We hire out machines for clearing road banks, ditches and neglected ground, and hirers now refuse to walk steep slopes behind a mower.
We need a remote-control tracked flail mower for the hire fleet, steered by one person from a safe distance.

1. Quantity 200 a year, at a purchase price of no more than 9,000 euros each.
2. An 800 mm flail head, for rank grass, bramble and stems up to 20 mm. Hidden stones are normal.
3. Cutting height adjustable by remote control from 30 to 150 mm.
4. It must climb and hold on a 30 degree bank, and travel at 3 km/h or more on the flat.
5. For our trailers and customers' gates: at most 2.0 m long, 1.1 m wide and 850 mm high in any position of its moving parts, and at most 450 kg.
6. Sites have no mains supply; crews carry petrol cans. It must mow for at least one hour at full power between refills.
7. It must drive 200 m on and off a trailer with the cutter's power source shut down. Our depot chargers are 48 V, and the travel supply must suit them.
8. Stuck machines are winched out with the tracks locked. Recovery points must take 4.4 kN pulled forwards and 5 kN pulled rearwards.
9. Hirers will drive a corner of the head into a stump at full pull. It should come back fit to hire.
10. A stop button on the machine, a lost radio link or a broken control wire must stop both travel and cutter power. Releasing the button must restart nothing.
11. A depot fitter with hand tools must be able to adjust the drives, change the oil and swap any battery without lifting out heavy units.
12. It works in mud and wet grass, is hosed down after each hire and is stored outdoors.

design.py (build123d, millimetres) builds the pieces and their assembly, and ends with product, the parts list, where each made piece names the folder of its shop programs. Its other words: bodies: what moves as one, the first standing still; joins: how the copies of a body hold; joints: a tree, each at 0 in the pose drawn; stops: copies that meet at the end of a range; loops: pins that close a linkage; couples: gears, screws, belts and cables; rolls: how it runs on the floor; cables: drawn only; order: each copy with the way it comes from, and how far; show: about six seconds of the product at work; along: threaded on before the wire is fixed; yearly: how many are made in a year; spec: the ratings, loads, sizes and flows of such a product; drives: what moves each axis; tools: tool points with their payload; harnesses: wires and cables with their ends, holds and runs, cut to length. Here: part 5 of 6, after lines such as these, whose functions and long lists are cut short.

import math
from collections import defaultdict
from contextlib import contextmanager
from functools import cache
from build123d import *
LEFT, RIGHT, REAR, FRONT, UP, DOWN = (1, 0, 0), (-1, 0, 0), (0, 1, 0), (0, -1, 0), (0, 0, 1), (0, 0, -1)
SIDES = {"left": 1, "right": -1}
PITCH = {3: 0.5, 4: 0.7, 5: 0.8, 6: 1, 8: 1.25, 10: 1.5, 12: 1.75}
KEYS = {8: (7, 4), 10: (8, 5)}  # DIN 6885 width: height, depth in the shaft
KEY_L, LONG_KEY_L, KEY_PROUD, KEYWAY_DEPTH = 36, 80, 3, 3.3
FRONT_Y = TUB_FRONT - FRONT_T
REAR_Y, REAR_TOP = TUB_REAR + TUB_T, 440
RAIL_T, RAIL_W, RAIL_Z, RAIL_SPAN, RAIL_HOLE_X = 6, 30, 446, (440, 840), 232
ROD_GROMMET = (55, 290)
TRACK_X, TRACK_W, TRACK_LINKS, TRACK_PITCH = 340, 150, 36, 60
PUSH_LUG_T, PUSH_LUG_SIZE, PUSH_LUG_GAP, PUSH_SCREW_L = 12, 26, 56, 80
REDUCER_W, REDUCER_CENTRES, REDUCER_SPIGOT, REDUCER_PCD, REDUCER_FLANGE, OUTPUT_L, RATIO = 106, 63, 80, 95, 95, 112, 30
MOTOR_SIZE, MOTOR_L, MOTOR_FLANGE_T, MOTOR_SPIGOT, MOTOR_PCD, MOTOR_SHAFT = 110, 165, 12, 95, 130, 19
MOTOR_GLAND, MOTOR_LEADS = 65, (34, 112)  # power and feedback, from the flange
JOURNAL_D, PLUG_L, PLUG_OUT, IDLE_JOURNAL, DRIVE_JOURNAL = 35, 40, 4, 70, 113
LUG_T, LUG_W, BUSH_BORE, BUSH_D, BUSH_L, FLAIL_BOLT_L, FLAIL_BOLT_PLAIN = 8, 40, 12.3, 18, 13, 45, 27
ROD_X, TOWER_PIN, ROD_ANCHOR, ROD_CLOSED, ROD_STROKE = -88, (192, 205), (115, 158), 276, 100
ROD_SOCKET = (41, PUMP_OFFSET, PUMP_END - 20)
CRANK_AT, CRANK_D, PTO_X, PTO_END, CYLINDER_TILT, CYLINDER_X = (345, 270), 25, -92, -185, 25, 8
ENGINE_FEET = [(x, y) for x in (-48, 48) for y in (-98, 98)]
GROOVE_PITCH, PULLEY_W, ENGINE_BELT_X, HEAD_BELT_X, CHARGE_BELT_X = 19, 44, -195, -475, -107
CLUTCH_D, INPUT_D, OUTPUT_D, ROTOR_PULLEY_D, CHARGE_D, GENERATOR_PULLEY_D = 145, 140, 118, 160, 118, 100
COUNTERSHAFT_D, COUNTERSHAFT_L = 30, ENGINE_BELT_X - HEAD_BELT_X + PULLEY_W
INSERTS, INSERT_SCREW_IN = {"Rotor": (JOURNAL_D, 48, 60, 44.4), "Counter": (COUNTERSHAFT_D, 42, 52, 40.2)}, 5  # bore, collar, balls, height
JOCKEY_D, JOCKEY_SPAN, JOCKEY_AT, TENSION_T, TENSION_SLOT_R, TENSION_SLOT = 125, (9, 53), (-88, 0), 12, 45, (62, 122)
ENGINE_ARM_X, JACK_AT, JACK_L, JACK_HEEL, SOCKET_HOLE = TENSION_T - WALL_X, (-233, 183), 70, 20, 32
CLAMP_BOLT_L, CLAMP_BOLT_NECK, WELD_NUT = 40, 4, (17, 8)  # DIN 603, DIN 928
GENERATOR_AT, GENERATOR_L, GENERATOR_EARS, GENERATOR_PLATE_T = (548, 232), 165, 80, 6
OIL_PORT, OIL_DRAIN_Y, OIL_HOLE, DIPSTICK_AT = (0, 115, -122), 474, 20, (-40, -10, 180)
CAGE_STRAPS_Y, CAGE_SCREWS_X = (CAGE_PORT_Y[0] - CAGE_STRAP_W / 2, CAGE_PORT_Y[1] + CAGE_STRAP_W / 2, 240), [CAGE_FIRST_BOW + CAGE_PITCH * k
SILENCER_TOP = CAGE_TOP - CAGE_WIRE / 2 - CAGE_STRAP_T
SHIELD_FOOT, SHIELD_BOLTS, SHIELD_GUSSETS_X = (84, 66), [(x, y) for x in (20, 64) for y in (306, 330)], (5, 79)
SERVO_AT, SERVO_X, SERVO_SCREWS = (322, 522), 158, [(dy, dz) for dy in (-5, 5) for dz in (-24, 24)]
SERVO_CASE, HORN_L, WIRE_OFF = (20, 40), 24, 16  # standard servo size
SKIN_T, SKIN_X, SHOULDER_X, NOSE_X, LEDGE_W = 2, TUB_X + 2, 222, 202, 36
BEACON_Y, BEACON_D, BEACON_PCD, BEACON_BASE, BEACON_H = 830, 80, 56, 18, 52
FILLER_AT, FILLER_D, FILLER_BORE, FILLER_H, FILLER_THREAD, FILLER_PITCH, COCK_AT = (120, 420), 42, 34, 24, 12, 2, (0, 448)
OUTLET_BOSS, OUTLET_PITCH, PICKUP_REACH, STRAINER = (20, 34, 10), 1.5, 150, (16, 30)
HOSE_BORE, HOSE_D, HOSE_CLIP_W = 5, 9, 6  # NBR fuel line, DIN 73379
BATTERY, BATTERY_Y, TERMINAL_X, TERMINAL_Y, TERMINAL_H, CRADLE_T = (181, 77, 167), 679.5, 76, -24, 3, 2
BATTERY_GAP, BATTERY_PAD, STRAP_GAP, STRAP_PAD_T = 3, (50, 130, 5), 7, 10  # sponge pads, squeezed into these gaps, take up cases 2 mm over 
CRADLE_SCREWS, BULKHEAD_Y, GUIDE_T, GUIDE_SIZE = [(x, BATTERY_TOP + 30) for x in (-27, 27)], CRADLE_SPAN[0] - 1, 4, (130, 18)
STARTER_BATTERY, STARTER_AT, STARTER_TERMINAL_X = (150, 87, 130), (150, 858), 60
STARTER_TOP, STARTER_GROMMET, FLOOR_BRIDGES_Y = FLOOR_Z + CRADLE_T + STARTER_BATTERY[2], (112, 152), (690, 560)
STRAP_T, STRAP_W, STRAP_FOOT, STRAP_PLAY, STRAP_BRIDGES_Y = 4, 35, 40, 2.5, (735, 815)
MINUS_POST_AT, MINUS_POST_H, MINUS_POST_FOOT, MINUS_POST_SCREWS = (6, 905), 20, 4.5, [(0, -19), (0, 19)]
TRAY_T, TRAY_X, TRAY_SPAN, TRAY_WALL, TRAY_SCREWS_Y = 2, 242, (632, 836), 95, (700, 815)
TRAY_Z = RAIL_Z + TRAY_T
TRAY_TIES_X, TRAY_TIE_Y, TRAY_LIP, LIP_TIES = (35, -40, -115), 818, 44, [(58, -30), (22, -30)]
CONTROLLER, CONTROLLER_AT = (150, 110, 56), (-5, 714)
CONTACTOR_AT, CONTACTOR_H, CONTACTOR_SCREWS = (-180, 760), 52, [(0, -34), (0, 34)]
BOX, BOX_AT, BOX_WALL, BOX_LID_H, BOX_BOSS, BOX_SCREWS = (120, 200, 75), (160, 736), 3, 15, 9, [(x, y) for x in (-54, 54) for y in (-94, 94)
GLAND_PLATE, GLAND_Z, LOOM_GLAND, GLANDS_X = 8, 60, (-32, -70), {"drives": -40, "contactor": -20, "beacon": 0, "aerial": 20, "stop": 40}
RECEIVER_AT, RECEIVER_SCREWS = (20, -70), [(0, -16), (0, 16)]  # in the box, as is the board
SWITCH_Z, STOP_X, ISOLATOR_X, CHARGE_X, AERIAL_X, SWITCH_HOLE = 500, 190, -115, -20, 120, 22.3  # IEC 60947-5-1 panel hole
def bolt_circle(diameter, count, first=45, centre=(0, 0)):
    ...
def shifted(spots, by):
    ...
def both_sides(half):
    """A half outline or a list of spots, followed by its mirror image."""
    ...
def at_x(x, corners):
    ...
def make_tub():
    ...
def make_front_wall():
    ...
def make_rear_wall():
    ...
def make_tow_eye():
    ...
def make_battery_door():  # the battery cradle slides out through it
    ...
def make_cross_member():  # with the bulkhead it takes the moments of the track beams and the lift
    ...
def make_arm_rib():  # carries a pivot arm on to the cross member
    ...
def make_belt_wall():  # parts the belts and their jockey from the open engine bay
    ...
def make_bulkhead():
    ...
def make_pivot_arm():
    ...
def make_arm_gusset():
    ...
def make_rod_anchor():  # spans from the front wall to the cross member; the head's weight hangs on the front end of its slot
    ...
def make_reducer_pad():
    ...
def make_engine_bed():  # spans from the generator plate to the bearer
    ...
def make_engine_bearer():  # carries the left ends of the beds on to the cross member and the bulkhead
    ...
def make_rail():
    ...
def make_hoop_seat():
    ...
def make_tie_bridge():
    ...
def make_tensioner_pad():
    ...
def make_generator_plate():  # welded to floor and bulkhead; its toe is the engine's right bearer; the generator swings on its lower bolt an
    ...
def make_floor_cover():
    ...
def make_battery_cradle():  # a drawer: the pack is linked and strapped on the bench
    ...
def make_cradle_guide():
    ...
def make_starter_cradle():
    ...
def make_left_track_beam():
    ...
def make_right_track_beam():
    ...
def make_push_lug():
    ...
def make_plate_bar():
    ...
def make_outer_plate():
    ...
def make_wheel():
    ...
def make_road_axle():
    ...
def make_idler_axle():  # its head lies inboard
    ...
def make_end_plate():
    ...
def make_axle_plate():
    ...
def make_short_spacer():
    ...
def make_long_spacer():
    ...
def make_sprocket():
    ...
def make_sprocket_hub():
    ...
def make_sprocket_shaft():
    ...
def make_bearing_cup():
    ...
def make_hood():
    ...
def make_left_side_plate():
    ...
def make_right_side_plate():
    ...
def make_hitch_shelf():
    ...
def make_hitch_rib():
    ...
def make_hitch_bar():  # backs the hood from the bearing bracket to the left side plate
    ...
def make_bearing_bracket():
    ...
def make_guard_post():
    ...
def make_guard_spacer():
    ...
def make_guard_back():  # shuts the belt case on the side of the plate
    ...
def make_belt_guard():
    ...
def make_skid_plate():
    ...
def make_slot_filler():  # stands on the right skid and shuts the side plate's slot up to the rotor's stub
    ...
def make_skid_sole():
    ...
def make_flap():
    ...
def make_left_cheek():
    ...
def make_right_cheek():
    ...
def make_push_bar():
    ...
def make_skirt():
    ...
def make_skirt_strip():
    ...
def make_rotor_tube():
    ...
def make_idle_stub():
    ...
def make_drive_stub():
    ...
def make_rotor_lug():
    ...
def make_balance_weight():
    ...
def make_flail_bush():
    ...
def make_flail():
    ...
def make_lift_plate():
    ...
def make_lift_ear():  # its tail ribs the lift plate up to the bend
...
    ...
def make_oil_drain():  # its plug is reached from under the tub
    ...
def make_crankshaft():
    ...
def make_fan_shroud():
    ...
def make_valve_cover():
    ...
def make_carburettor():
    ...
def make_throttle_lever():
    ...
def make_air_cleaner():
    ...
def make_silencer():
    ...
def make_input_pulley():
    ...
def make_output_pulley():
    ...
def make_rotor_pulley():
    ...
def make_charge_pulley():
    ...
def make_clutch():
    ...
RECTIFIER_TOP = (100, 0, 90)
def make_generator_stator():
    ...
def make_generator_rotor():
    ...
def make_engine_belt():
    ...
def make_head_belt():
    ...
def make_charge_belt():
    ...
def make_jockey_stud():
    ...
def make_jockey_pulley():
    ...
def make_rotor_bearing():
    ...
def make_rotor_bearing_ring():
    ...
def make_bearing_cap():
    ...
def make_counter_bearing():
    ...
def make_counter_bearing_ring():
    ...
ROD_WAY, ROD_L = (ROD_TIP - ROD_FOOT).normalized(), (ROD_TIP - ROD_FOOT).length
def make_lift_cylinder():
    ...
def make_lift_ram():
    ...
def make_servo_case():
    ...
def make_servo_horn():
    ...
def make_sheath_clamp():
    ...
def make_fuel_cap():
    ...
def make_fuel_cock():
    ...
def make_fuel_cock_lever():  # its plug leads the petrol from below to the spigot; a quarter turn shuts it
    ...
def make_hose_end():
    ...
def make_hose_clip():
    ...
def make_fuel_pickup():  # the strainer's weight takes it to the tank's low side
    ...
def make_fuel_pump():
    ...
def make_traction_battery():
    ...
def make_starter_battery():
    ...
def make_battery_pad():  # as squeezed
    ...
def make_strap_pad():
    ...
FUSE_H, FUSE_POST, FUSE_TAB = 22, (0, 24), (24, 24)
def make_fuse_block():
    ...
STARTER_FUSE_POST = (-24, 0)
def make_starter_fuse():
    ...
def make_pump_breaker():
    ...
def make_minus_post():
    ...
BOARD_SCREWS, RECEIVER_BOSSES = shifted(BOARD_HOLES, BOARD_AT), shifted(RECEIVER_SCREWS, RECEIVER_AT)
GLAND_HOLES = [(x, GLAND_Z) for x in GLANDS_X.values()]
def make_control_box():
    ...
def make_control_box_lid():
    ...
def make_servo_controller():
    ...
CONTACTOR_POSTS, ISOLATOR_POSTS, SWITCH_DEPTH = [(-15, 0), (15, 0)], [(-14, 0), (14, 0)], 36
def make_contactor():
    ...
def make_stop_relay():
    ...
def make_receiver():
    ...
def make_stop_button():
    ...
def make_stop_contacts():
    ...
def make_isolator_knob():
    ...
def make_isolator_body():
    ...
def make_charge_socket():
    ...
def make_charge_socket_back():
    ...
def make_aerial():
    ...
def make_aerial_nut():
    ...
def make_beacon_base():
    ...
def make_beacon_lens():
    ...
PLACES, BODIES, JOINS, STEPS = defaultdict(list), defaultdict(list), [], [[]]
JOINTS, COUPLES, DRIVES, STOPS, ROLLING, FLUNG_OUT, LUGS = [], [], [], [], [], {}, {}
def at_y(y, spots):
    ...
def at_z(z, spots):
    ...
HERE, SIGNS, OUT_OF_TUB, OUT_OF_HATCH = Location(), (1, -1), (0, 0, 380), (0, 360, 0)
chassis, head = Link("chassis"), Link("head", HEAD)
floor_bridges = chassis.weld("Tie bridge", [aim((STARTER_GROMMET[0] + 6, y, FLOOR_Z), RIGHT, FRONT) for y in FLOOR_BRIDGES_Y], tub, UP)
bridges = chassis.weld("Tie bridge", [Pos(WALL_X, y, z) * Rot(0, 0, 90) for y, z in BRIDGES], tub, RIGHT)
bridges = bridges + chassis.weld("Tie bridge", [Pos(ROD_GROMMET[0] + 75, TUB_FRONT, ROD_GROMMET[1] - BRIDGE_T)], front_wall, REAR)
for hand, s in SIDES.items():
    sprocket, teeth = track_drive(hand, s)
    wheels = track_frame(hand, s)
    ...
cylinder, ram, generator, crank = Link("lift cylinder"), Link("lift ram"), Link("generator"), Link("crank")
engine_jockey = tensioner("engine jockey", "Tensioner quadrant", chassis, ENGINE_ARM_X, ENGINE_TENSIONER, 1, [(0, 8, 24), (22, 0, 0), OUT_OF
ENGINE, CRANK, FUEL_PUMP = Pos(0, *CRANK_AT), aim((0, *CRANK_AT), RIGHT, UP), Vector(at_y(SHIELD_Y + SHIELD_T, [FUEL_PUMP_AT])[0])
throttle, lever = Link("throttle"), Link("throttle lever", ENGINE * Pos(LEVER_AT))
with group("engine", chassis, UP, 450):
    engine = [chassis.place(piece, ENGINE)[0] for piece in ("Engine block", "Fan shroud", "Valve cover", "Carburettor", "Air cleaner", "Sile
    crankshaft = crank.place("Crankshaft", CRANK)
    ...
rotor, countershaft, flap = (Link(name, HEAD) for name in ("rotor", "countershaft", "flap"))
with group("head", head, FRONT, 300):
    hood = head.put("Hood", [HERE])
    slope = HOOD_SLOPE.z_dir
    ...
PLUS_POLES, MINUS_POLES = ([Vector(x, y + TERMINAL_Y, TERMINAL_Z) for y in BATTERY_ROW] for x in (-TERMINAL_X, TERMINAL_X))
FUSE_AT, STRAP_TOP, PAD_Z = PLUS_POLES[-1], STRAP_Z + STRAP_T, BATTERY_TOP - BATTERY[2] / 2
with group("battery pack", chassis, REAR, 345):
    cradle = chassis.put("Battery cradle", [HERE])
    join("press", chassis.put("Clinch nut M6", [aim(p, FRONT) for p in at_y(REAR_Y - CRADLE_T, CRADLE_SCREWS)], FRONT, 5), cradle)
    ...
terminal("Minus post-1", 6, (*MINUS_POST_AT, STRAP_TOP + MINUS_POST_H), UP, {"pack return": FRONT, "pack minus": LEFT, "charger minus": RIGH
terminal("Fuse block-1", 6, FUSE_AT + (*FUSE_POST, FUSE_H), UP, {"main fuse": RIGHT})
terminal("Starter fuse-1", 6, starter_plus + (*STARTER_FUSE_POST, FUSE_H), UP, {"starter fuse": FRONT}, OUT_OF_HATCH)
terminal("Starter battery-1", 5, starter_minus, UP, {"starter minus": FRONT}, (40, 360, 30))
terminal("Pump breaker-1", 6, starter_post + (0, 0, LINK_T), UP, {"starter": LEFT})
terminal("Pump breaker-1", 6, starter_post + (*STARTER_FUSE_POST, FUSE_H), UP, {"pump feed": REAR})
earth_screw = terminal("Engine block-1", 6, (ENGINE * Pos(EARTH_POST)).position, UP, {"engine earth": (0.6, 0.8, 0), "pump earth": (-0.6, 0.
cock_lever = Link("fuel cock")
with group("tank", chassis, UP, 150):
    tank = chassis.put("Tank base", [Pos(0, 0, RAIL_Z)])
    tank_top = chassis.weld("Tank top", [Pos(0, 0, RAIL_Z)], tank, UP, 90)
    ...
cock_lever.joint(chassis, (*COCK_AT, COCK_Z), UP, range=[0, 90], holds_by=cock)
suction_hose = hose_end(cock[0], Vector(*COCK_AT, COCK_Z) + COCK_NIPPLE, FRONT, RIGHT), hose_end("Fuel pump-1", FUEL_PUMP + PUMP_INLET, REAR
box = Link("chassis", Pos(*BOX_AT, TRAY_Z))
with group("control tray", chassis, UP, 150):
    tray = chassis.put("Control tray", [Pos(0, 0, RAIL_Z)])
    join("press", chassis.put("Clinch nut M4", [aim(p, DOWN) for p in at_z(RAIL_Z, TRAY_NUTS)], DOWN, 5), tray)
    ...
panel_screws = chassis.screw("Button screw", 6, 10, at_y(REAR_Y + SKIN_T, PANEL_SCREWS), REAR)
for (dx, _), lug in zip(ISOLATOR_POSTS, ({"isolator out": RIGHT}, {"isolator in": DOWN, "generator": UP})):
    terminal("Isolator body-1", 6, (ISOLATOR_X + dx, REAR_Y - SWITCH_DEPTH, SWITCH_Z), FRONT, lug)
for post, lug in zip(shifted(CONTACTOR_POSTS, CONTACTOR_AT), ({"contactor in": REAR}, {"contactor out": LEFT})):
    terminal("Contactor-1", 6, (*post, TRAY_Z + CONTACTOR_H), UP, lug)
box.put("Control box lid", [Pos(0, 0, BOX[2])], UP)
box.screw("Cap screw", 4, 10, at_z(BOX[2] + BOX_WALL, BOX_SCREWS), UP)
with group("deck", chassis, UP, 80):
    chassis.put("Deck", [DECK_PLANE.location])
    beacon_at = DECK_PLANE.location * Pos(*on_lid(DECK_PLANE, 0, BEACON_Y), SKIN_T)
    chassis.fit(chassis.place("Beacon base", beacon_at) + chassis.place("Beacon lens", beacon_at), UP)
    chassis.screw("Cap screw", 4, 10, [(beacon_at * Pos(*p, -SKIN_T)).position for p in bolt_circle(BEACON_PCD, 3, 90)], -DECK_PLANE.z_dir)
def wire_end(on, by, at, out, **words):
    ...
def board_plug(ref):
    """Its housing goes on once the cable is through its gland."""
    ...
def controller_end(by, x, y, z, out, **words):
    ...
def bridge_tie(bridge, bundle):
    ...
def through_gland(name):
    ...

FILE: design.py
def jacketed(kind, d, cores):
    """A cable whose cores are (net, colour, amps), from pin to like pin."""
    return [{"kind": kind, "d": d, "cores": [[net, str(k), str(k), colour, amps] for k, (net, colour, amps) in enumerate(cores, 1)]}]


def fuel_hose(name, ends, way):
    (_, a), (last_clip, b) = ends
    return harness(name, last_clip, a, way, b, cables=[{"kind": f"black NBR fuel line, bore {HOSE_BORE}", "d": HOSE_D}])


def harness(name, after, a, way, b, wires=(), cables=(), holds=None, **cover):
    """A harness with two ends; its wires are (net, size and colour, amps), from pin to like pin."""
    return {"name": name, "after": after, "ends": {"a": a, "b": b}, "holds": holds or {}, "runs": [{"via": ["a", *way, "b"], **cover}],
            "wires": [[net, f"a.{k}", f"b.{k}", size, amps] for k, (net, size, amps) in enumerate(wires, 1)],
            "cables": [{"from": "a", "to": "b", **cable} for cable in cables]}


HALF_W, HALF_D = CONTROLLER[0] / 2, CONTROLLER[1] / 2
LOW, HIGH = earth_screw[0], panel_screws[-1]  # wired before the tank goes in, and after the switch panel
rectifier = Vector(PTO_X + GENERATOR_PLATE_T, *GENERATOR_AT) + RECTIFIER_TOP
behind_panel, receiver_top = REAR_Y - SWITCH_DEPTH, Vector(box.point((*RECEIVER_AT, BOX_BOSS + 16)))
FEEDBACK = [("+5V", "red"), ("0V", "black"), ("A+", "green"), ("A-", "yellow"), ("B+", "grey"), ("B-", "pink"), ("BRAKE+", "brown"), ("BRAKE-", "white")]
HARNESSES = [
    {"name": "Starter cables", "after": LOW,
     "ends": {"plus": LUGS["starter fuse"], "minus": LUGS["starter minus"], "starter": LUGS["starter"], "earth": LUGS["engine earth"]},
     "holds": {"rear": bridge_tie(floor_bridges[0], 11), "front": bridge_tie(floor_bridges[1], 11)},
     "runs": [{"via": ["plus", 315, (124, 810, 282), (116, 752, 240), (112, 735, 165), "rear"], "cover": "conduit 7.5"},
              ["minus", 185, (145, 760, 235), (125, 735, 160), "rear"],
              ["rear", 136, at_y(BULKHEAD_Y, [STARTER_GROMMET])[0], "front"],
              ["front", 320, (124, 515, 175), (124, 510, 280), (90, 494, 356), "starter"], ["front", 215, (104, 522, 175), (96, 516, 270), "earth"]],
     "wires": [["+12V", "plus.1", "starter.1", "10 mm2 silicone red", 10], ["GND", "minus.1", "earth.1", "10 mm2 silicone black", 10]]},
    harness("Generator plus", LOW, wire_end("Generator stator-1", "lead", rectifier - (10, 0, 0), UP),
            [610, (-20, 570, 365), (-100, 645, 385), (-123, 663, 430), (-123, 663, 470), (-125, 720, 528), (-115, 850, 548), (-103, 905, 556)],
            {**LUGS["generator"], "after": HIGH}, [("+48V", "16 mm2 silicone red", 70)]),
    harness("Generator minus", LOW, wire_end("Generator stator-1", "lead", rectifier + (10, 0, 0), UP),
            [360, (5, 580, 365), (-85, 655, 385), (-113, 667, 430), (-113, 667, 460), (-118, 695, 486)],
            controller_end("ferrule", -HALF_W, 0, 32, RIGHT, after=HIGH), [("0V", "16 mm2 silicone black", 70)]),
    harness("Pack return", "Fuse block-1", LUGS["first battery"], [115, "front", 81, "rear", 83], LUGS["pack return"], [("0V", "16 mm2 silicone black", 70)],
            holds={"front": bridge_tie(strap_bridges[0], 8.2), "rear": bridge_tie(strap_bridges[1], 8.2)}, cover="braid"),
    *(harness(f"Battery link {k}", "Fuse block-1", LUGS[f"link {k} plus"], [175, tuple((plus + minus) / 2 + (0, 0, 38))], LUGS[f"link {k} minus"],
              [(f"SERIES {k}", "16 mm2 silicone red", 70)], cover="braid") for k, (plus, minus) in enumerate(zip(PLUS_POLES, MINUS_POLES[1:]), 1)),
    harness("Pack minus", HIGH, LUGS["pack minus"], [320, (52, 918, 352), (35, 920, 420), (0, 850, 488)],
            controller_end("ferrule", 0, HALF_D, 38, REAR), [("0V", "16 mm2 silicone black", 70)]),
    harness("Pack plus", HIGH, LUGS["main fuse"], [192, (-112, 928, 360)], LUGS["isolator in"], [("+48V", "16 mm2 silicone red", 70)]),
    harness("Isolated plus", HIGH, LUGS["isolator out"], [187, (-185, 885, 503)], LUGS["contactor in"], [("+48V ISOLATED", "16 mm2 silicone red", 70)]),
    harness("Drive plus", HIGH, LUGS["contactor out"], [75], controller_end("ferrule", -HALF_W, 40, 32, RIGHT), [("+48V DRIVE", "16 mm2 silicone red", 70)]),
    harness("Charger plus", HIGH, wire_end("Charge socket back-1", "spade 6.3", (CHARGE_X, behind_panel, SWITCH_Z - 7), FRONT), [190, (-30, 900, 460), (-50, 925, 380)],
            wire_end("Fuse block-1", "spade 6.3", FUSE_AT + (*FUSE_TAB, FUSE_H), UP), [("CHARGE+", "1.5 mm2 flex red", 8)]),
    harness("Charger minus", HIGH, wire_end("Charge socket back-1", "spade 6.3", (CHARGE_X, behind_panel, SWITCH_Z + 7), FRONT), [220, (-26, 888, 470), (-32, 905, 357)],
            LUGS["charger minus"], [("0V", "1.5 mm2 flex black", 8)]),
    harness("Receiver lead", HIGH, board_plug("J4"), [80, (182, 688, 496)], wire_end("Receiver-1", "JST GH 3", receiver_top - (12, 0, 0), UP, row=LEFT),
            [("GND", "AWG26 black", 0.1), ("+5V", "AWG26 red", 0.1), ("RADIO", "AWG26 white", 0.01)]),
    harness("Aerial lead", HIGH, wire_end("Aerial-1", "lead", (AERIAL_X, REAR_Y - 12, SWITCH_Z), FRONT), [132, "gland", 200, (190, 700, 514)],
            wire_end("Receiver-1", "SMA", receiver_top + (14, 0, 0), UP, fitted_in_place=True), cables=[{"kind": "RG58 coax", "d": 5}], holds=through_gland("aerial")),
    harness("Drive command", HIGH, board_plug("J5"), [64, "gland", 215, (104, 888, 504), (86, 850, 496), (91, 785, 484)], controller_end("lead", HALF_W, 42, 34, LEFT),
            cables=jacketed("4x0.25 cable", 4.8, [("GND", "black", 0.1), ("LEFT", "white", 0.01), ("RIGHT", "yellow", 0.01), ("ARMED", "orange", 0.02)]), holds=through_gland("drives")),
    harness("Contactor coil", HIGH, board_plug("J7"), [64, "gland", 195, (135, 885, 485), (100, 855, 458), "tie 1", 76, "tie 2", 76, "tie 3", 88],
            wire_end("Contactor-1", "spade 6.3", (CONTACTOR_AT[0], CONTACTOR_AT[1] + 25, TRAY_Z + 26), REAR, row=LEFT, pitch=12),
            cables=jacketed("2x0.34 cable", 4.6, [("ARMED", "orange", 0.35), ("COIL_MAIN", "blue", 0.35)]),
            holds={**through_gland("contactor"), **{f"tie {k}": {"tie": tray[0], "at": [x, TRAY_TIE_Y, TRAY_Z + 2.6], "along": LEFT} for k, x in enumerate(TRAY_TIES_X, 1)}}),
    harness("Stop loop", HIGH, board_plug("J6"), [64, "gland", 83], wire_end("Stop contacts-1", "ferrule", (STOP_X, behind_panel, SWITCH_Z), FRONT, row=UP, pitch=14),
            cables=jacketed("2x0.34 cable", 4.6, [("VIN", "red", 0.75), ("STOP", "orange", 0.75)]), holds=through_gland("stop")),
    harness("Beacon lead", HIGH, board_plug("J8"), [65, "gland", 310, (135, 895, 525), (60, 885, 522), (8, 845, 535)],
            wire_end("Beacon base-1", "JST XH 2", beacon_at.position, -DECK_PLANE.z_dir, row=LEFT),
            cables=jacketed("2x0.22 cable", 4.6, [("VIN", "red", 0.25), ("BEACON", "blue", 0.25)]), holds=through_gland("beacon")),
    fuel_hose("Suction hose", suction_hose, [165, (54, 368, 536)]),
    fuel_hose("Pulse hose", pulse_hose, [140, (86, 367, 462)]),
    fuel_hose("Fuel hose", feed_hose, [160, (146, 255, 424)]),
    *(harness(f"{lug.capitalize()} lead", magneto_screw[0], wire_end("Stop relay-1", "lead", (ENGINE * Pos(RELAY_AT) * Pos(9, -RELAY[1] / 2, z)).position, FRONT), [length],
              LUGS[lug], [wire]) for lug, z, length, wire in (("magneto stop", 9, 43, ("KILL", "AWG18 violet", 0.5)), ("magneto earth", 19, 57, ("GND", "AWG18 black", 0.5)))),
    {"name": "Engine loom", "after": LOW,
     "ends": {**{ref: {**board_plug(ref), "after": HIGH} for ref in ("J1", "J2", "J3")},
              "engine": wire_end("Fan shroud-1", "Superseal 4", (ENGINE * Pos(ENGINE_SOCKET)).position, REAR, row=LEFT),
              "relay": wire_end("Stop relay-1", "Superseal 2", (ENGINE * Pos(RELAY_AT) * Pos(0, RELAY[1] / 2, 19)).position, REAR, row=LEFT),
              "servo": wire_end("Servo case-1", "lead", (SERVO_X - 14, SERVO_AT[0], SERVO_AT[1] - SERVO_CASE[1] / 2), DOWN), "feed": LUGS["pump feed"], "earth": LUGS["pump earth"],
              "rod": wire_end("Lift cylinder-1", "Superseal 2", (PLACES["Lift cylinder"][0] * Pos(ROD_SOCKET)).position, LEFT, row=list(ROD_WAY))},
     "holds": {"fan": {"at": box.point((*LOOM_GLAND, 40)), "along": UP}, "gland": {"by": loom_gland[0], "at": box.point((*LOOM_GLAND, -9)), "along": UP},
               "fork": {"at": [135, 580, 395], "along": FRONT}, **{f"tie {k}": bridge_tie(bridge, 7.5) for k, bridge in enumerate(bridges, 1)}},
     "runs": [["J1", 80, (126, 690, 508), "fan"], ["J2", 85, (145, 690, 516), "fan"], ["J3", 110, (160, 680, 512), "fan"],
              ["fork", 115, "engine"], ["fork", 120, "relay"], ["fork", 180, (70, 535, 392), "feed"], ["fork", 185, (65, 530, 335), "earth"],
              {"via": ["fan", 50, "gland", 125, (126, 640, 392), "fork"], "cover": "sleeve"},
              {"via": ["fork", 140, "tie 1", 158, "tie 2", 215, "tie 3", 160, (215, 92, 292), "tie 4", 285, (64, 74, 290), (ROD_GROMMET[0], FRONT_Y, ROD_GROMMET[1]), (50, -5, 305),
                       (25, -35, 355), "rod"], "cover": "braid"},
              {"via": ["tie 1", 255, (205, 410, 422), (165, 345, 455), "servo"], "cover": "sleeve"}],
     "wires": [["+12V", "J1.1", "engine.1", "AWG16 silicone red", 5], ["GND", "J1.2", "engine.2", "AWG16 silicone black", 5], ["START", "J1.3", "engine.3", "AWG18 white", 3],
               ["RUN", "J1.4", "relay.1", "AWG20 orange", 0.15], ["OIL", "J1.5", "engine.4", "AWG20 yellow", 0.01], ["GND", "J1.6", "relay.2", "AWG20 black", 0.15],
               ["LIFT_A", "J2.1", "rod.1", "AWG16 silicone brown", 8], ["LIFT_B", "J2.2", "rod.2", "AWG16 silicone blue", 8],
               ["PUMP", "J2.3", "feed.1", "AWG16 silicone red", 8], ["GND", "J2.4", "earth.1", "AWG16 silicone black", 8],
               ["GND", "J3.1", "servo.1", "AWG22 black", 1], ["+5V", "J3.2", "servo.2", "AWG22 red", 1], ["THROTTLE", "J3.3", "servo.3", "AWG22 white", 0.01]]},
]
for k, (hand, s) in enumerate(SIDES.items(), 1):
    power, feedback = (wire_end(f"Motor stator-{k}", "lead", (PLACES["Motor stator"][k - 1] * Pos(MOTOR_GLAND, 0, z)).position, (-s, 0, 0)) for z in MOTOR_LEADS)
    power_tie, feedback_tie = ({"tie": {"tie": tray[0], "at": [s * x, TRAY_SPAN[1] + TRAY_T + radius, RAIL_Z + z], "along": UP}} for (x, z), radius in zip(LIP_TIES, (6.5, 3.6)))
    HARNESSES += [
        harness(f"{hand.title()} motor phases", HIGH, power, [150, (s * 66, 868, 380), "tie", 126, (s * 57, 845, 452), (s * 55, 820, 478)],
                controller_end("ferrule", s * 53, HALF_D, 27, REAR, row=LEFT, pitch=11),
                [(phase, f"6 mm2 silicone {colour}", 37) for phase, colour in zip("UVW", ("yellow", "green", "blue"))], holds=power_tie, cover="braid"),
        harness(f"{hand.title()} motor feedback", HIGH, feedback, [145, "tie", 112],
                controller_end("Micro-Fit 2x4", s * 20, HALF_D, 32, REAR, row=LEFT, keyed=f"{hand} key"), holds=feedback_tie,
                cables=jacketed("8x0.25 screened twisted-pair cable", 6.5, [(*core, 0.3) for core in FEEDBACK]))]


# Materials, finishes and what is bought

BLACK, GREEN, RED, ZINC = "#1b1b1d paint", "#2c6a62 paint", "#c8281e paint", "zinc steel"
S235, S355, DC01, C45 = "mild steel S235", "structural steel S355", "steel DC01", "steel C45"
MADE = {
    (S235, BLACK): ["Tub", "Front wall", "Rear wall", "Pivot arm", "Arm gusset", "Rod anchor", "Reducer pad", "Engine bed", "Engine bearer", "Rail", "Hoop seat", "Tie bridge",
                    "Tensioner pad", "Generator plate", "Left track beam", "Right track beam", "Push lug", "Plate bar", "Outer plate", "Hood", "Left side plate",
                    "Right side plate", "Hitch shelf", "Hitch rib", "Hitch bar", "Bearing bracket", "Guard post", "Skirt strip", "Lift plate", "Lift ear", "Lift tower",
                    "Tensioner arm", "Servo bracket", "Battery strap", "Starter strap", "Cage rib", "Cage bow", "Cage post", "Cage strap", "Filler neck", "Outlet boss",
                    "Bearing cup", "Cross member", "Arm rib", "Bulkhead", "Guard seat", "Clutch guard", "Tow eye", "Cradle guide", "Guard spacer",
                    "Tensioner quadrant", "Floor cover", "Cage front rib", "Cage side rib", "Shield gusset", "Strap rib"],
    (S235, GREEN): ["Skid plate", "Skid sole", "Flap", "Left cheek", "Right cheek", "Slot filler"],
    (S235, "blackened steel"): ["Short spacer", "Long spacer", "End plate", "Axle plate", "Tensioner bush"],
    (S355, GREEN): ["Push bar", "Hoop post", "Hoop rafter", "Hoop beam", "Hoop foot", "Winch eye"],
    (S355, BLACK): ["Rotor tube", "Idle stub", "Drive stub", "Rotor lug", "Balance weight"],
    (DC01, BLACK): ["Battery cradle", "Starter cradle", "Battery door", "Shaft cover", "Belt cowl", "Tank base", "Tank top", "Control tray",
                    "Cowl cheek", "Belt trough", "Trough cheek", "Belt wall", "Belt lid", "Guard back", "Jockey pan"],
    (DC01, GREEN): ["Belt guard", "Left side panel", "Right side panel", "Left quarter panel", "Right quarter panel", "Vent cover", "Deck", "Rear panel"],
    (C45, "blackened steel"): ["Road axle", "Idler axle", "Sprocket shaft", "Countershaft"],
    (C45, BLACK): ["Sprocket hub"],
    (C45, ZINC): ["Pin"],
    ("case-hardening steel 16MnCr5", "blackened steel"): ["Flail bush"],
    ("alloy steel 42CrMo4", BLACK): ["Sprocket", "Flail"],
    ("cast iron", BLACK): ["Wheel"],
    ("rubber NR", "black rubber"): ["Skirt"],
    ("FR4", "green"): ["Control board"],
}


def thread(d, start, way, depth, male=False, pitch=None):
    return {"male": male, "d": d, "pitch": pitch or PITCH[d], "from": list(start), "to": list(Vector(start) + Vector(way) * depth)}


def tapped(d, spots, way, depth):
    return [thread(d, spot, way, depth) for spot in spots]


def over_key(bore):
    return tapped(8, [(bore / 2 + KEYWAY_DEPTH + 20, 0, GROOVE_PITCH / 2)], RIGHT, 20)


def in_collar(kind):
    bore, collar, _, height = INSERTS[kind]
    return tapped(6, [(collar / 2, 0, height - INSERT_SCREW_IN)], RIGHT, (collar - bore) / 2)


def bought(name, material, finish, grams, threads=(), **words):
    return {"bought": name, "material": material, "finish": finish, "grams": grams, **({"threads": threads} if threads else {}), **words}


ENGINE_UNIT = "petrol engine 420 cc 9 kW 3600 rpm, one cylinder, 25 mm keyed shaft, 12 V starter, charge coil, automatic choke, oil switch, key switch and 10 A fused outlet"
REDUCER = "worm reducer gearbox size 063, 30:1, 25 mm hollow output, 110 mm servo flange, rated for 3000 rpm"
MOTOR = "servo motor 48 V 1500 W 3000 rpm, 110 mm flange, with encoder and spring-applied brake"
PUSH_ROD = f"electro-hydraulic push rod actuator 12 V 8 A, 6 kN, {ROD_STROKE} mm stroke, with check and relief valves"
GENERATOR = f"generator 55 V 70 A with rectifier, temperature-compensated float regulator and SPB {GENERATOR_PULLEY_D} pulley"

BALL_BEARING = "sealed ball bearing 6204-2RS, 20 x 47 x 14"
UCF, UCFL = "flanged bearing unit UCF207 with set screws and end cap", "flanged bearing unit UCFL206 with set screws"
JOCKEY, SERVO = f"flat belt idler {JOCKEY_D} x {PULLEY_W} with sealed bearings on an M12 stud", "waterproof servo 5 V 20 kg cm"
BEACON = "amber LED beacon 12 V 3 W"
STOP, ISOLATOR, CHARGE = "emergency stop button 22 mm, latching, NC 10 A", "battery isolator switch 60 V 150 A", "charging socket 60 V 10 A, fused, with cap"
AERIAL = "panel-mount puck aerial 2.4 GHz with coax lead"
ENCLOSURE = "enclosure IP65 200 x 120 x 90 with lid gasket, brass inserts and threaded cable entries"
PICKUP = "quarter-turn fuel cock M20x1.5 with detents, anti-siphon valve, NBR seal, 5 mm barb, NBR flop tube and weighted strainer"
PANEL_NECK, PANEL_NUT = [thread(22, (0, 0, 0), DOWN, 14, True, 1)], [thread(22, (0, 0, -SKIN_T), DOWN, 14, pitch=1)]
BOUGHT = {
    "Track": bought(f"rubber track {TRACK_W} x {TRACK_PITCH} x {TRACK_LINKS} with steel cords and forged links", "rubber", "#3a383c rubber", 10500),
    "Reducer case": bought(REDUCER, "aluminium", "aluminium", 4000, [
        *tapped(8, at_y(REDUCER_FLANGE, bolt_circle(MOTOR_PCD, 4, centre=(0, REDUCER_CENTRES))), FRONT, 16),
        *(t for s in SIGNS for t in tapped(8, at_x(s * REDUCER_W / 2, bolt_circle(REDUCER_PCD, 4)), (-s, 0, 0), 18))]),
    "Reducer wheel": bought(REDUCER, "bronze", "bronze", 1700),
    "Reducer worm": bought(REDUCER, "steel", "steel", 500),
    "Motor stator": bought(MOTOR, "aluminium", BLACK, 4700),
    "Motor rotor": bought(MOTOR, "steel", "steel", 1700),
    "Engine block": bought(ENGINE_UNIT, "aluminium", "#4a4a4e paint", 19500, [
        *tapped(10, at_z(ENGINE_BASE, ENGINE_FEET), UP, 22), *tapped(8, at_z(SHIELD_BOSS, shifted(SHIELD_BOLTS, (0, -CRANK_AT[0]))), DOWN, 18),
        *tapped(6, [STARTER_POST, EARTH_POST], DOWN, 14), thread(12, OIL_PORT, FRONT, 14, pitch=1.5)]),
    "Crankshaft": bought(ENGINE_UNIT, "steel", "steel", 8500, tapped(10, [(0, 0, -PTO_END)], DOWN, 28)),
    "Dipstick": bought(ENGINE_UNIT, "PA6", "black plastic", 20),
    "Oil drain": bought("oil drain banjo elbow M12x1.5 with plug and copper seals", "steel", ZINC, 60, [thread(12, (0, 0, 0), FRONT, 10, True, 1.5)]),
    "Fan shroud": bought(ENGINE_UNIT, "steel", BLACK, 1900, [*tapped(5, at_z(RELAY_AT[2], shifted([RELAY_SCREW], RELAY_AT)), DOWN, 10), *tapped(4, MAGNETO_POSTS.values(), RIGHT, 12)]),
    "Valve cover": bought(ENGINE_UNIT, "steel", "chrome", 250),
    "Carburettor": bought(ENGINE_UNIT, "aluminium", "aluminium", 550),
    "Throttle lever": bought(ENGINE_UNIT, "steel", ZINC, 30),
    "Air cleaner": bought(ENGINE_UNIT, "PP", "#2e2c30 plastic", 800),
    "Silencer": bought(ENGINE_UNIT, "steel", BLACK, 2500, tapped(5, [(x, y - CRANK_AT[0], SILENCER_TOP - CRANK_AT[1]) for x in CAGE_SCREWS_X for y in CAGE_STRAPS_Y], DOWN, 10)),
    "Clutch": bought(f"centrifugal clutch, engaging at 2000 rpm, with twin SPB {CLUTCH_D} pulley, 25 mm keyed bore", "steel", ZINC, 4700),
    "Charge pulley": bought("V pulley SPB 118 x 1, 25 mm keyed bore", "cast iron", "blackened steel", 1400),
    "Input pulley": bought("V pulley SPB 140 x 2, 30 mm keyed bore", "cast iron", "blackened steel", 3000, over_key(COUNTERSHAFT_D)),
    "Output pulley": bought("V pulley SPB 118 x 2, 30 mm keyed bore", "cast iron", "blackened steel", 2150, over_key(COUNTERSHAFT_D)),
    "Rotor pulley": bought("V pulley SPB 160 x 2, 35 mm keyed bore", "cast iron", "blackened steel", 3800, over_key(JOURNAL_D)),
    "Engine belt": bought("cogged V-belt BX53", "rubber", "black rubber", 240),
    "Head belt": bought("cogged V-belt BX38", "rubber", "black rubber", 170),
    "Charge belt": bought("cogged V-belt BX28", "rubber", "black rubber", 130),
    "Jockey stud": bought(JOCKEY, "steel", ZINC, 140, [thread(12, (0, 0, 0), DOWN, TENSION_T - 0.5, True)]),
    "Jockey pulley": bought(JOCKEY, "steel", ZINC, 1000),
    "Generator stator": bought(GENERATOR, "aluminium", "aluminium", 4800, tapped(10, at_x(0, bolt_circle(2 * GENERATOR_EARS, 2, 90)), LEFT, 16)),
    "Generator rotor": bought(GENERATOR, "steel", ZINC, 3200),
    "Rotor bearing": bought(UCF, "cast iron", "#2a282c paint", 1150),
    "Rotor bearing ring": bought(UCF, "steel", "steel", 350, in_collar("Rotor")),
    "Bearing cap": bought(UCF, "steel", "#2a282c paint", 120),
    "Counter bearing": bought(UCFL, "cast iron", "#2a282c paint", 700),
    "Counter bearing ring": bought(UCFL, "steel", "steel", 240, in_collar("Counter")),
    "Lift cylinder": bought(PUSH_ROD, "steel", "#26262a paint", 4200),
    "Lift ram": bought(PUSH_ROD, "steel", "chrome", 700),
    "Servo case": bought(SERVO, "aluminium", "#a03020 paint", 58),
    "Servo horn": bought(SERVO, "aluminium", "aluminium", 6),
    "Sheath clamp": bought("clamp for a 3 mm Bowden sheath on an M4 stud", "steel", ZINC, 14, [thread(4, (0, 0, 0), DOWN, 5, True)]),
    "Fuel cap": bought("fuel cap M42x2 with NBR seal, vented through a float and roll-over valve", "PA6", "black plastic", 50, [thread(FILLER_D, (0, 0, 0), DOWN, FILLER_THREAD, pitch=FILLER_PITCH)]),
    "Fuel cock": bought(PICKUP, "brass", "brass", 85, [thread(OUTLET_BOSS[0], (0, 0, 0), DOWN, OUTLET_BOSS[2], True, OUTLET_PITCH)]),
    "Fuel cock lever": bought(PICKUP, "brass", "brass", 20),
    "Hose end": bought(f"NBR fuel line {HOSE_BORE} x {HOSE_D}", "rubber NBR", "black rubber", 1),
    "Hose clip": bought(f"spring band hose clip for {HOSE_D} mm", "spring steel", ZINC, 2, flexible=True),
    "Fuel pickup": bought(PICKUP, "rubber NBR", "black rubber", 50),
    "Fuel pump": bought("diaphragm fuel pump worked by the crankcase's pulses, 0.15 bar, 14 l/h, 5 mm barbs", "aluminium", "aluminium", 120),
    "Traction battery": bought("sealed lead-acid battery 12 V 20 Ah", "ABS", "dark grey plastic", 6200, tapped(5, both_sides([(TERMINAL_X, TERMINAL_Y, BATTERY[2] + TERMINAL_H)]), DOWN, 12)),
    "Starter battery": bought("sealed lead-acid starter battery 12 V 12 Ah", "ABS", "black plastic", 4000,
                              tapped(5, both_sides([(STARTER_TERMINAL_X, 0, STARTER_BATTERY[2] + TERMINAL_H)]), DOWN, 12)),
    "Battery pad": bought(f"self-adhesive EPDM sponge strip {BATTERY_PAD[0]} x {BATTERY_PAD[2]}, cut to length", "foam", "black rubber", 5),
    "Strap pad": bought(f"self-adhesive EPDM sponge strip {STRAP_W - 5} x {STRAP_PAD_T}, cut to length", "foam", "black rubber", 14),
    "Fuse block": bought("battery terminal fuse block 58 V with fuses of 100 A and 10 A", "copper", "red plastic", 100, tapped(6, at_z(FUSE_H, [FUSE_POST]), DOWN, 14)),
    "Starter fuse": bought("battery terminal fuse 58 V 100 A", "copper", "red plastic", 60, tapped(6, at_z(FUSE_H, [STARTER_FUSE_POST]), DOWN, 14)),
    "Pump breaker": bought("terminal-mounted circuit breaker 12 V 15 A, self-resetting", "copper", "red plastic", 50, tapped(6, at_z(FUSE_H, [STARTER_FUSE_POST]), DOWN, 14)),
    "Minus post": bought("insulated junction post M6, 150 A", "PA6", "black plastic", 30, tapped(6, [(0, 0, MINUS_POST_H)], DOWN, 14)),
    "Control box": bought(ENCLOSURE, "PC", "light grey plastic", 320, [
        *tapped(3, at_z(BOX_BOSS, BOARD_SCREWS), DOWN, 7.5), *tapped(4, at_z(BOX_BOSS, RECEIVER_BOSSES), DOWN, 7.5), *tapped(4, at_z(0, BOX_FEET), UP, 6.5),
        *tapped(4, at_z(BOX[2], BOX_SCREWS), DOWN, 10), thread(20, (*LOOM_GLAND, 0), UP, GLAND_PLATE, pitch=1.5),
        *(thread(12, spot, FRONT, GLAND_PLATE, pitch=1.5) for spot in at_y(BOX[1] / 2, GLAND_HOLES))]),
    "Control box lid": bought(ENCLOSURE, "PC", "light grey plastic", 120),
    "Servo controller": bought("two-channel servo drive 48 V, 2 x 40 A, 80 A peak, with brake outputs", "aluminium", "aluminium", 1300),
    "Contactor": bought("contactor 60 V 100 A, coil 12 V 4 W", "PBT", "black plastic", 350, tapped(6, at_z(CONTACTOR_H, CONTACTOR_POSTS), DOWN, 14)),
    "Stop relay": bought("sealed ignition stop relay IP67, coil 12 V 1.8 W on a Superseal socket, normally closed contact 400 V on two leads", "PBT", "black plastic", 50),
    "Receiver": bought("radio receiver 2.4 GHz 5 V, serial output, with fail-safe", "ABS", "black plastic", 20),
    "Stop button": bought(STOP, "PA6", "red plastic", 30, PANEL_NECK),
    "Stop contacts": bought(STOP, "PA6", "black plastic", 30, PANEL_NUT),
    "Isolator knob": bought(ISOLATOR, "PA6", "red plastic", 40, PANEL_NECK),
    "Isolator body": bought(ISOLATOR, "PA6", "black plastic", 150, PANEL_NUT + tapped(6, at_z(-SKIN_T - SWITCH_DEPTH, ISOLATOR_POSTS), UP, 14)),
    "Charge socket": bought(CHARGE, "PA6", "black plastic", 20, PANEL_NECK),
    "Charge socket back": bought(CHARGE, "PA6", "black plastic", 25, PANEL_NUT),
    "Aerial": bought(AERIAL, "ABS", "black plastic", 30, PANEL_NECK),
    "Aerial nut": bought(AERIAL, "brass", "brass", 25, [thread(22, (0, 0, -SKIN_T), DOWN, 12, pitch=1)]),
    "Beacon base": bought(BEACON, "ABS", "black plastic", 90, tapped(4, at_z(0, bolt_circle(BEACON_PCD, 3, 90)), UP, 10)),
    "Beacon lens": bought(BEACON, "PC", "#f07814 plastic", 45),
    "Bearing inner": bought(BALL_BEARING, "steel", "steel", 30),
    "Bearing outer": bought(BALL_BEARING, "steel", "steel", 78),
    "Bore circlip": bought("circlip DIN 472 47x1.75", "spring steel", "blackened steel", 7, flexible=True),
    "Pin circlip": bought("circlip DIN 471 20x1.2", "spring steel", "blackened steel", 2),
    "Hub circlip": bought("circlip DIN 471 25x1.2", "spring steel", "blackened steel", 2),
    "Clamp bolt": bought(f"cup square bolt DIN 603 M10x{CLAMP_BOLT_L}, grade 8.8", "steel", ZINC, 35, [thread(10, (0, 0, -14), DOWN, CLAMP_BOLT_L - 14, True)]),
    "Weld nut": bought("square weld nut DIN 928 M10", "steel", BLACK, 13, tapped(10, [(0, 0, 0)], UP, WELD_NUT[1])),
    "Pivot bush": bought("wrapped bronze bush 20 x 23 x 20, ISO 3547", "bronze", "bronze", 17),
    f"Flail bolt M12x{FLAIL_BOLT_L}": bought(f"flail bolt M12x{FLAIL_BOLT_L}, grade 10.9, hexagon head, {FLAIL_BOLT_PLAIN} mm plain shank", "steel", ZINC, 55,
                                             [thread(12, (0, 0, -FLAIL_BOLT_PLAIN), DOWN, FLAIL_BOLT_L - FLAIL_BOLT_PLAIN, True)]),
    "Cable gland": bought("cable gland M12x1.5, IP68, for 3 to 6.5 mm", "PA6", "black plastic", 4, [thread(12, (0, 0, 0), DOWN, GLAND_PLATE, True, 1.5)]),
    "Loom gland": bought("cable gland M20x1.5, IP68, for 6 to 12 mm", "PA6", "black plastic", 12, [thread(20, (0, 0, 0), DOWN, GLAND_PLATE, True, 1.5)]),
    "Tray grommet": bought("grommet 24 x 32 for 2 mm sheet", "rubber", "black rubber", 4),
    "Wall grommet": bought("grommet 24 x 32 for 6 mm plate", "rubber", "black rubber", 5),
    **{f"Key {w}x{length}": bought(f"parallel key DIN 6885 A {w}x{KEYS[w][0]}x{length}", "steel", "steel", round(w * KEYS[w][0] * length * 0.0075))
       for w, length in ((8, KEY_L), (8, LONG_KEY_L), (10, KEY_L))},
}
STANDARDS = {"Bolt": "ISO4017", "Cap screw": "ISO4762", "Button screw": "ISO7380", "Set screw": "ISO4026", "Nut": "ISO4032",
             "Lock nut": "ISO7040", "Washer": "ISO7089", "Clinch nut": "CLINCH", "Stud": "STUD"}
FASTENERS = {name: {"bought": f"{STANDARDS[kind]} {size}", "finish": ZINC} for name in PLACES for kind, _, size in [name.rpartition(" ")] if kind in STANDARDS}
FASTENERS["Stud M6x16"]["finish"], FASTENERS["Button screw M6x16"]["finish"], FASTENERS["Washer M6"]["finish"] = GREEN, BLACK, BLACK
PIECES = {name: {"folder": name.lower().replace(" ", "_"), "material": material, "finish": finish} for (material, finish), names in MADE.items() for name in names}
PIECES["Push lug"]["threads"] = tapped(10, [(0, 0, 0)], UP, PUSH_LUG_T)


def copies(name, piece):
    return [place * piece for place in PLACES[name]]


if __name__ == "__main__":
    assembly = Compound(children=[
        *copies("Tub", make_tub()),  # Tub
        *copies("Front wall", make_front_wall()),  # Front wall
        *copies("Rear wall", make_rear_wall()),  # Rear wall
        *copies("Pivot arm", make_pivot_arm()),  # Pivot arm
        *copies("Arm gusset", make_arm_gusset()),  # Arm gusset
        *copies("Rod anchor", make_rod_anchor()),  # Rod anchor
        *copies("Reducer pad", make_reducer_pad()),  # Reducer pad
        *copies("Engine bed", make_engine_bed()),  # Engine bed
        *copies("Engine bearer", make_engine_bearer()),  # Engine bearer
        *copies("Rail", make_rail()),  # Rail
        *copies("Hoop seat", make_hoop_seat()),  # Hoop seat
        *copies("Tie bridge", make_tie_bridge()),  # Tie bridge
        *copies("Tensioner pad", make_tensioner_pad()),  # Tensioner pad
        *copies("Generator plate", make_generator_plate()),  # Generator plate
        *copies("Floor cover", make_floor_cover()),  # Floor cover
        *copies("Left track beam", make_left_track_beam()),  # Left track beam
        *copies("Right track beam", make_right_track_beam()),  # Right track beam
        *copies("Push lug", make_push_lug()),  # Push lug
        *copies("Plate bar", make_plate_bar()),  # Plate bar
        *copies("Outer plate", make_outer_plate()),  # Outer plate
        *copies("Hood", make_hood()),  # Hood
        *copies("Left side plate", make_left_side_plate()),  # Left side plate
        *copies("Right side plate", make_right_side_plate()),  # Right side plate
        *copies("Hitch shelf", make_hitch_shelf()),  # Hitch shelf
        *copies("Hitch rib", make_hitch_rib()),  # Hitch rib
        *copies("Hitch bar", make_hitch_bar()),  # Hitch bar
        *copies("Bearing bracket", make_bearing_bracket()),  # Bearing bracket
        *copies("Guard post", make_guard_post()),  # Guard post
        *copies("Skirt strip", make_skirt_strip()),  # Skirt strip
        *copies("Lift plate", make_lift_plate()),  # Lift plate
        *copies("Lift ear", make_lift_ear()),  # Lift ear
        *copies("Lift tower", make_lift_tower()),  # Lift tower
        *copies("Tensioner arm", make_tensioner_arm()),  # Tensioner arm
        *copies("Tensioner quadrant", make_tensioner_quadrant()),  # Tensioner quadrant
        *copies("Tensioner bush", make_tensioner_bush()),  # Tensioner bush
        *copies("Servo bracket", make_servo_bracket()),  # Servo bracket
        *copies("Shield gusset", make_shield_gusset()),  # Shield gusset
        *copies("Battery strap", make_battery_strap()),  # Battery strap
        *copies("Strap rib", make_strap_rib()),  # Strap rib
        *copies("Starter strap", make_starter_strap()),  # Starter strap
        *copies("Cage rib", make_cage_rib()),  # Cage rib
        *copies("Cage front rib", make_cage_front_rib()),  # Cage front rib
        *copies("Cage side rib", make_cage_side_rib()),  # Cage side rib
        *copies("Cage bow", make_cage_bow()),  # Cage bow
        *copies("Cage post", make_cage_post()),  # Cage post
        *copies("Cage strap", make_cage_strap()),  # Cage strap
        *copies("Filler neck", make_filler_neck()),  # Filler neck
        *copies("Outlet boss", make_outlet_boss()),  # Outlet boss
        *copies("Bearing cup", make_bearing_cup()),  # Bearing cup
        *copies("Cross member", make_cross_member()),  # Cross member
        *copies("Arm rib", make_arm_rib()),  # Arm rib
        *copies("Bulkhead", make_bulkhead()),  # Bulkhead
        *copies("Guard seat", make_guard_seat()),  # Guard seat
        *copies("Clutch guard", make_clutch_guard()),  # Clutch guard
        *copies("Tow eye", make_tow_eye()),  # Tow eye
        *copies("Cradle guide", make_cradle_guide()),  # Cradle guide
        *copies("Guard spacer", make_guard_spacer()),  # Guard spacer
        *copies("Skid plate", make_skid_plate()),  # Skid plate
        *copies("Skid sole", make_skid_sole()),  # Skid sole
        *copies("Flap", make_flap()),  # Flap
        *copies("Left cheek", make_left_cheek()),  # Left cheek
        *copies("Right cheek", make_right_cheek()),  # Right cheek
        *copies("Slot filler", make_slot_filler()),  # Slot filler
        *copies("Hoop post", make_hoop_post()),  # Hoop post
        *copies("Hoop rafter", make_hoop_rafter()),  # Hoop rafter
        *copies("Hoop beam", make_hoop_beam()),  # Hoop beam
        *copies("Hoop foot", make_hoop_foot()),  # Hoop foot
        *copies("Winch eye", make_winch_eye()),  # Winch eye
        *copies("Short spacer", make_short_spacer()),  # Short spacer
        *copies("Long spacer", make_long_spacer()),  # Long spacer
        *copies("End plate", make_end_plate()),  # End plate
        *copies("Axle plate", make_axle_plate()),  # Axle plate
        *copies("Push bar", make_push_bar()),  # Push bar
        *copies("Rotor tube", make_rotor_tube()),  # Rotor tube
        *copies("Idle stub", make_idle_stub()),  # Idle stub
        *copies("Drive stub", make_drive_stub()),  # Drive stub
        *copies("Rotor lug", make_rotor_lug()),  # Rotor lug
        *copies("Balance weight", make_balance_weight()),  # Balance weight
        *copies("Battery cradle", make_battery_cradle()),  # Battery cradle
        *copies("Starter cradle", make_starter_cradle()),  # Starter cradle
        *copies("Battery door", make_battery_door()),  # Battery door
        *copies("Shaft cover", make_shaft_cover()),  # Shaft cover
        *copies("Belt cowl", make_belt_cowl()),  # Belt cowl
        *copies("Tank base", make_tank_base()),  # Tank base
        *copies("Tank top", make_tank_top()),  # Tank top
        *copies("Control tray", make_control_tray()),  # Control tray
        *copies("Cowl cheek", make_cowl_cheek()),  # Cowl cheek
        *copies("Belt trough", make_belt_trough()),  # Belt trough
        *copies("Jockey pan", make_jockey_pan()),  # Jockey pan
        *copies("Trough cheek", make_trough_cheek()),  # Trough cheek
        *copies("Belt wall", make_belt_wall()),  # Belt wall
        *copies("Belt lid", make_belt_lid()),  # Belt lid
        *copies("Guard back", make_guard_back()),  # Guard back
        *copies("Belt guard", make_belt_guard()),  # Belt guard
        *copies("Left side panel", make_left_side_panel()),  # Left side panel
        *copies("Right side panel", make_right_side_panel()),  # Right side panel
        *copies("Left quarter panel", make_left_quarter_panel()),  # Left quarter panel
        *copies("Right quarter panel", make_right_quarter_panel()),  # Right quarter panel
        *copies("Vent cover", make_vent_cover()),  # Vent cover
        *copies("Deck", make_deck()),  # Deck
        *copies("Rear panel", make_rear_panel()),  # Rear panel
        *copies("Road axle", make_road_axle()),  # Road axle
        *copies("Idler axle", make_idler_axle()),  # Idler axle
        *copies("Sprocket shaft", make_sprocket_shaft()),  # Sprocket shaft
        *copies("Countershaft", make_countershaft()),  # Countershaft
        *copies("Sprocket hub", make_sprocket_hub()),  # Sprocket hub
        *copies("Pin", make_pin()),  # Pin
        *copies("Flail bush", make_flail_bush()),  # Flail bush
        *copies("Sprocket", make_sprocket()),  # Sprocket
        *copies("Flail", make_flail()),  # Flail
        *copies("Wheel", make_wheel()),  # Wheel
        *copies("Skirt", make_skirt()),  # Skirt
        *copies("Control board", make_control_board()),  # Control board
        *copies("Track", make_track()),  # Track
        *copies("Reducer case", make_reducer_case()),  # Reducer case
        *copies("Reducer wheel", make_reducer_wheel()),  # Reducer wheel
        *copies("Reducer worm", make_reducer_worm()),  # Reducer worm
        *copies("Motor stator", make_motor_stator()),  # Motor stator
        *copies("Motor rotor", make_motor_rotor()),  # Motor rotor
        *copies("Engine block", make_engine_block()),  # Engine block
        *copies("Crankshaft", make_crankshaft()),  # Crankshaft
        *copies("Dipstick", make_dipstick()),  # Dipstick
        *copies("Oil drain", make_oil_drain()),  # Oil drain
        *copies("Fan shroud", make_fan_shroud()),  # Fan shroud
        *copies("Valve cover", make_valve_cover()),  # Valve cover
        *copies("Carburettor", make_carburettor()),  # Carburettor
        *copies("Throttle lever", make_throttle_lever()),  # Throttle lever
        *copies("Air cleaner", make_air_cleaner()),  # Air cleaner
        *copies("Silencer", make_silencer()),  # Silencer
        *copies("Clutch", make_clutch()),  # Clutch
        *copies("Charge pulley", make_charge_pulley()),  # Charge pulley
        *copies("Input pulley", make_input_pulley()),  # Input pulley
        *copies("Output pulley", make_output_pulley()),  # Output pulley
        *copies("Rotor pulley", make_rotor_pulley()),  # Rotor pulley
        *copies("Engine belt", make_engine_belt()),  # Engine belt
        *copies("Head belt", make_head_belt()),  # Head belt
        *copies("Charge belt", make_charge_belt()),  # Charge belt
        *copies("Jockey stud", make_jockey_stud()),  # Jockey stud
        *copies("Jockey pulley", make_jockey_pulley()),  # Jockey pulley
        *copies("Generator stator", make_generator_stator()),  # Generator stator
        *copies("Generator rotor", make_generator_rotor()),  # Generator rotor
        *copies("Rotor bearing", make_rotor_bearing()),  # Rotor bearing
        *copies("Rotor bearing ring", make_rotor_bearing_ring()),  # Rotor bearing ring
        *copies("Bearing cap", make_bearing_cap()),  # Bearing cap
        *copies("Counter bearing", make_counter_bearing()),  # Counter bearing
        *copies("Counter bearing ring", make_counter_bearing_ring()),  # Counter bearing ring
        *copies("Lift cylinder", make_lift_cylinder()),  # Lift cylinder
        *copies("Lift ram", make_lift_ram()),  # Lift ram
        *copies("Servo case", make_servo_case()),  # Servo case
        *copies("Servo horn", make_servo_horn()),  # Servo horn
        *copies("Sheath clamp", make_sheath_clamp()),  # Sheath clamp
        *copies("Fuel cap", make_fuel_cap()),  # Fuel cap
        *copies("Fuel cock", make_fuel_cock()),  # Fuel cock
        *copies("Fuel cock lever", make_fuel_cock_lever()),  # Fuel cock lever
        *copies("Fuel pickup", make_fuel_pickup()),  # Fuel pickup
        *copies("Fuel pump", make_fuel_pump()),  # Fuel pump
        *copies("Hose end", make_hose_end()),  # Hose end
        *copies("Hose clip", make_hose_clip()),  # Hose clip
        *copies("Traction battery", make_traction_battery()),  # Traction battery
        *copies("Starter battery", make_starter_battery()),  # Starter battery
        *copies("Battery pad", make_battery_pad()),  # Battery pad
        *copies("Strap pad", make_strap_pad()),  # Strap pad
        *copies("Fuse block", make_fuse_block()),  # Fuse block
        *copies("Starter fuse", make_starter_fuse()),  # Starter fuse
        *copies("Pump breaker", make_pump_breaker()),  # Pump breaker
        *copies("Minus post", make_minus_post()),  # Minus post
        *copies("Control box", make_control_box()),  # Control box
        *copies("Control box lid", make_control_box_lid()),  # Control box lid
        *copies("Servo controller", make_servo_controller()),  # Servo controller
        *copies("Contactor", make_contactor()),  # Contactor
        *copies("Stop relay", make_stop_relay()),  # Stop relay
        *copies("Receiver", make_receiver()),  # Receiver
        *copies("Stop button", make_stop_button()),  # Stop button
        *copies("Stop contacts", make_stop_contacts()),  # Stop contacts
        *copies("Isolator knob", make_isolator_knob()),  # Isolator knob
        *copies("Isolator body", make_isolator_body()),  # Isolator body
        *copies("Charge socket", make_charge_socket()),  # Charge socket
        *copies("Charge socket back", make_charge_socket_back()),  # Charge socket back
        *copies("Aerial", make_aerial()),  # Aerial
        *copies("Aerial nut", make_aerial_nut()),  # Aerial nut
        *copies("Beacon base", make_beacon_base()),  # Beacon base
        *copies("Beacon lens", make_beacon_lens()),  # Beacon lens
        *copies("Bearing inner", make_bearing_inner()),  # Bearing inner
        *copies("Bearing outer", make_bearing_outer()),  # Bearing outer
        *copies("Bore circlip", make_bore_circlip()),  # Bore circlip
        *copies("Pin circlip", make_pin_circlip()),  # Pin circlip
        *copies("Hub circlip", make_hub_circlip()),  # Hub circlip
        *copies("Pivot bush", make_pivot_bush()),  # Pivot bush
        *copies("Clamp bolt", make_clamp_bolt()),  # Clamp bolt
        *copies("Weld nut", make_weld_nut()),  # Weld nut
        *copies("Cable gland", make_cable_gland()),  # Cable gland
        *copies("Loom gland", make_loom_gland()),  # Loom gland
        *copies("Tray grommet", make_tray_grommet()),  # Tray grommet
        *copies("Wall grommet", make_wall_grommet()),  # Wall grommet
        *copies("Key 8x36", make_key(8, 36)),  # Key 8x36
        *copies("Key 8x80", make_key(8, 80)),  # Key 8x80
        *copies("Key 10x36", make_key(10, 36)),  # Key 10x36
        *copies("Clinch nut M6", make_clinch_nut(6)),  # Clinch nut M6
        *copies("Cap screw M8x25", make_cap_screw(8, 25)),  # Cap screw M8x25
        *copies("Bolt M8x25", make_bolt(8, 25)),  # Bolt M8x25
        *copies("Set screw M8x8", make_set_screw(8, 8)),  # Set screw M8x8
        *copies("Bolt M10x25", make_bolt(10, 25)),  # Bolt M10x25
        *copies("Bolt M12x25", make_bolt(12, 25)),  # Bolt M12x25
        *copies("Lock nut M12", make_lock_nut(12)),  # Lock nut M12
        *copies("Washer M12", make_washer(12)),  # Washer M12
        *copies("Bolt M10x80", make_bolt(10, 80)),  # Bolt M10x80
        *copies("Nut M10", make_nut(10)),  # Nut M10
        *copies("Button screw M6x16", make_button_screw(6, 16)),  # Button screw M6x16
        *copies("Washer M6", make_washer(6)),  # Washer M6
        *copies("Washer M8", make_washer(8)),  # Washer M8
        *copies("Bolt M8x16", make_bolt(8, 16)),  # Bolt M8x16
        *copies("Washer M10", make_washer(10)),  # Washer M10
        *copies("Bolt M10x20", make_bolt(10, 20)),  # Bolt M10x20
        *copies("Cap screw M4x8", make_cap_screw(4, 8)),  # Cap screw M4x8
        *copies("Cap screw M5x10", make_cap_screw(5, 10)),  # Cap screw M5x10
        *copies("Bolt M10x35", make_bolt(10, 35)),  # Bolt M10x35
        *copies("Bolt M10x70", make_bolt(10, JACK_L)),  # Bolt M10x70
        *copies("Button screw M6x20", make_button_screw(6, 20)),  # Button screw M6x20
        *copies("Lock nut M6", make_lock_nut(6)),  # Lock nut M6
        *copies("Bolt M12x40", make_bolt(12, 40)),  # Bolt M12x40
        *copies("Flail bolt M12x45", make_bolt(12, 45)),  # Flail bolt M12x45
        *copies("Set screw M6x6", make_set_screw(6, 6)),  # Set screw M6x6
        *copies("Button screw M6x10", make_button_screw(6, 10)),  # Button screw M6x10
        *copies("Lock nut M10", make_lock_nut(10)),  # Lock nut M10
        *copies("Bolt M12x20", make_bolt(12, 20)),  # Bolt M12x20
        *copies("Button screw M6x12", make_button_screw(6, 12)),  # Button screw M6x12
        *copies("Button screw M6x8", make_button_screw(6, 8)),  # Button screw M6x8
        *copies("Cap screw M8x20", make_cap_screw(8, 20)),  # Cap screw M8x20
        *copies("Lock nut M8", make_lock_nut(8)),  # Lock nut M8
        *copies("Cap screw M6x10", make_cap_screw(6, 10)),  # Cap screw M6x10
        *copies("Clinch nut M4", make_clinch_nut(4)),  # Clinch nut M4
        *copies("Cap screw M4x10", make_cap_screw(4, 10)),  # Cap screw M4x10
        *copies("Cap screw M3x8", make_cap_screw(3, 8)),  # Cap screw M3x8
        *copies("Stud M6x16", make_stud(6, 16)),  # Stud M6x16
    ])
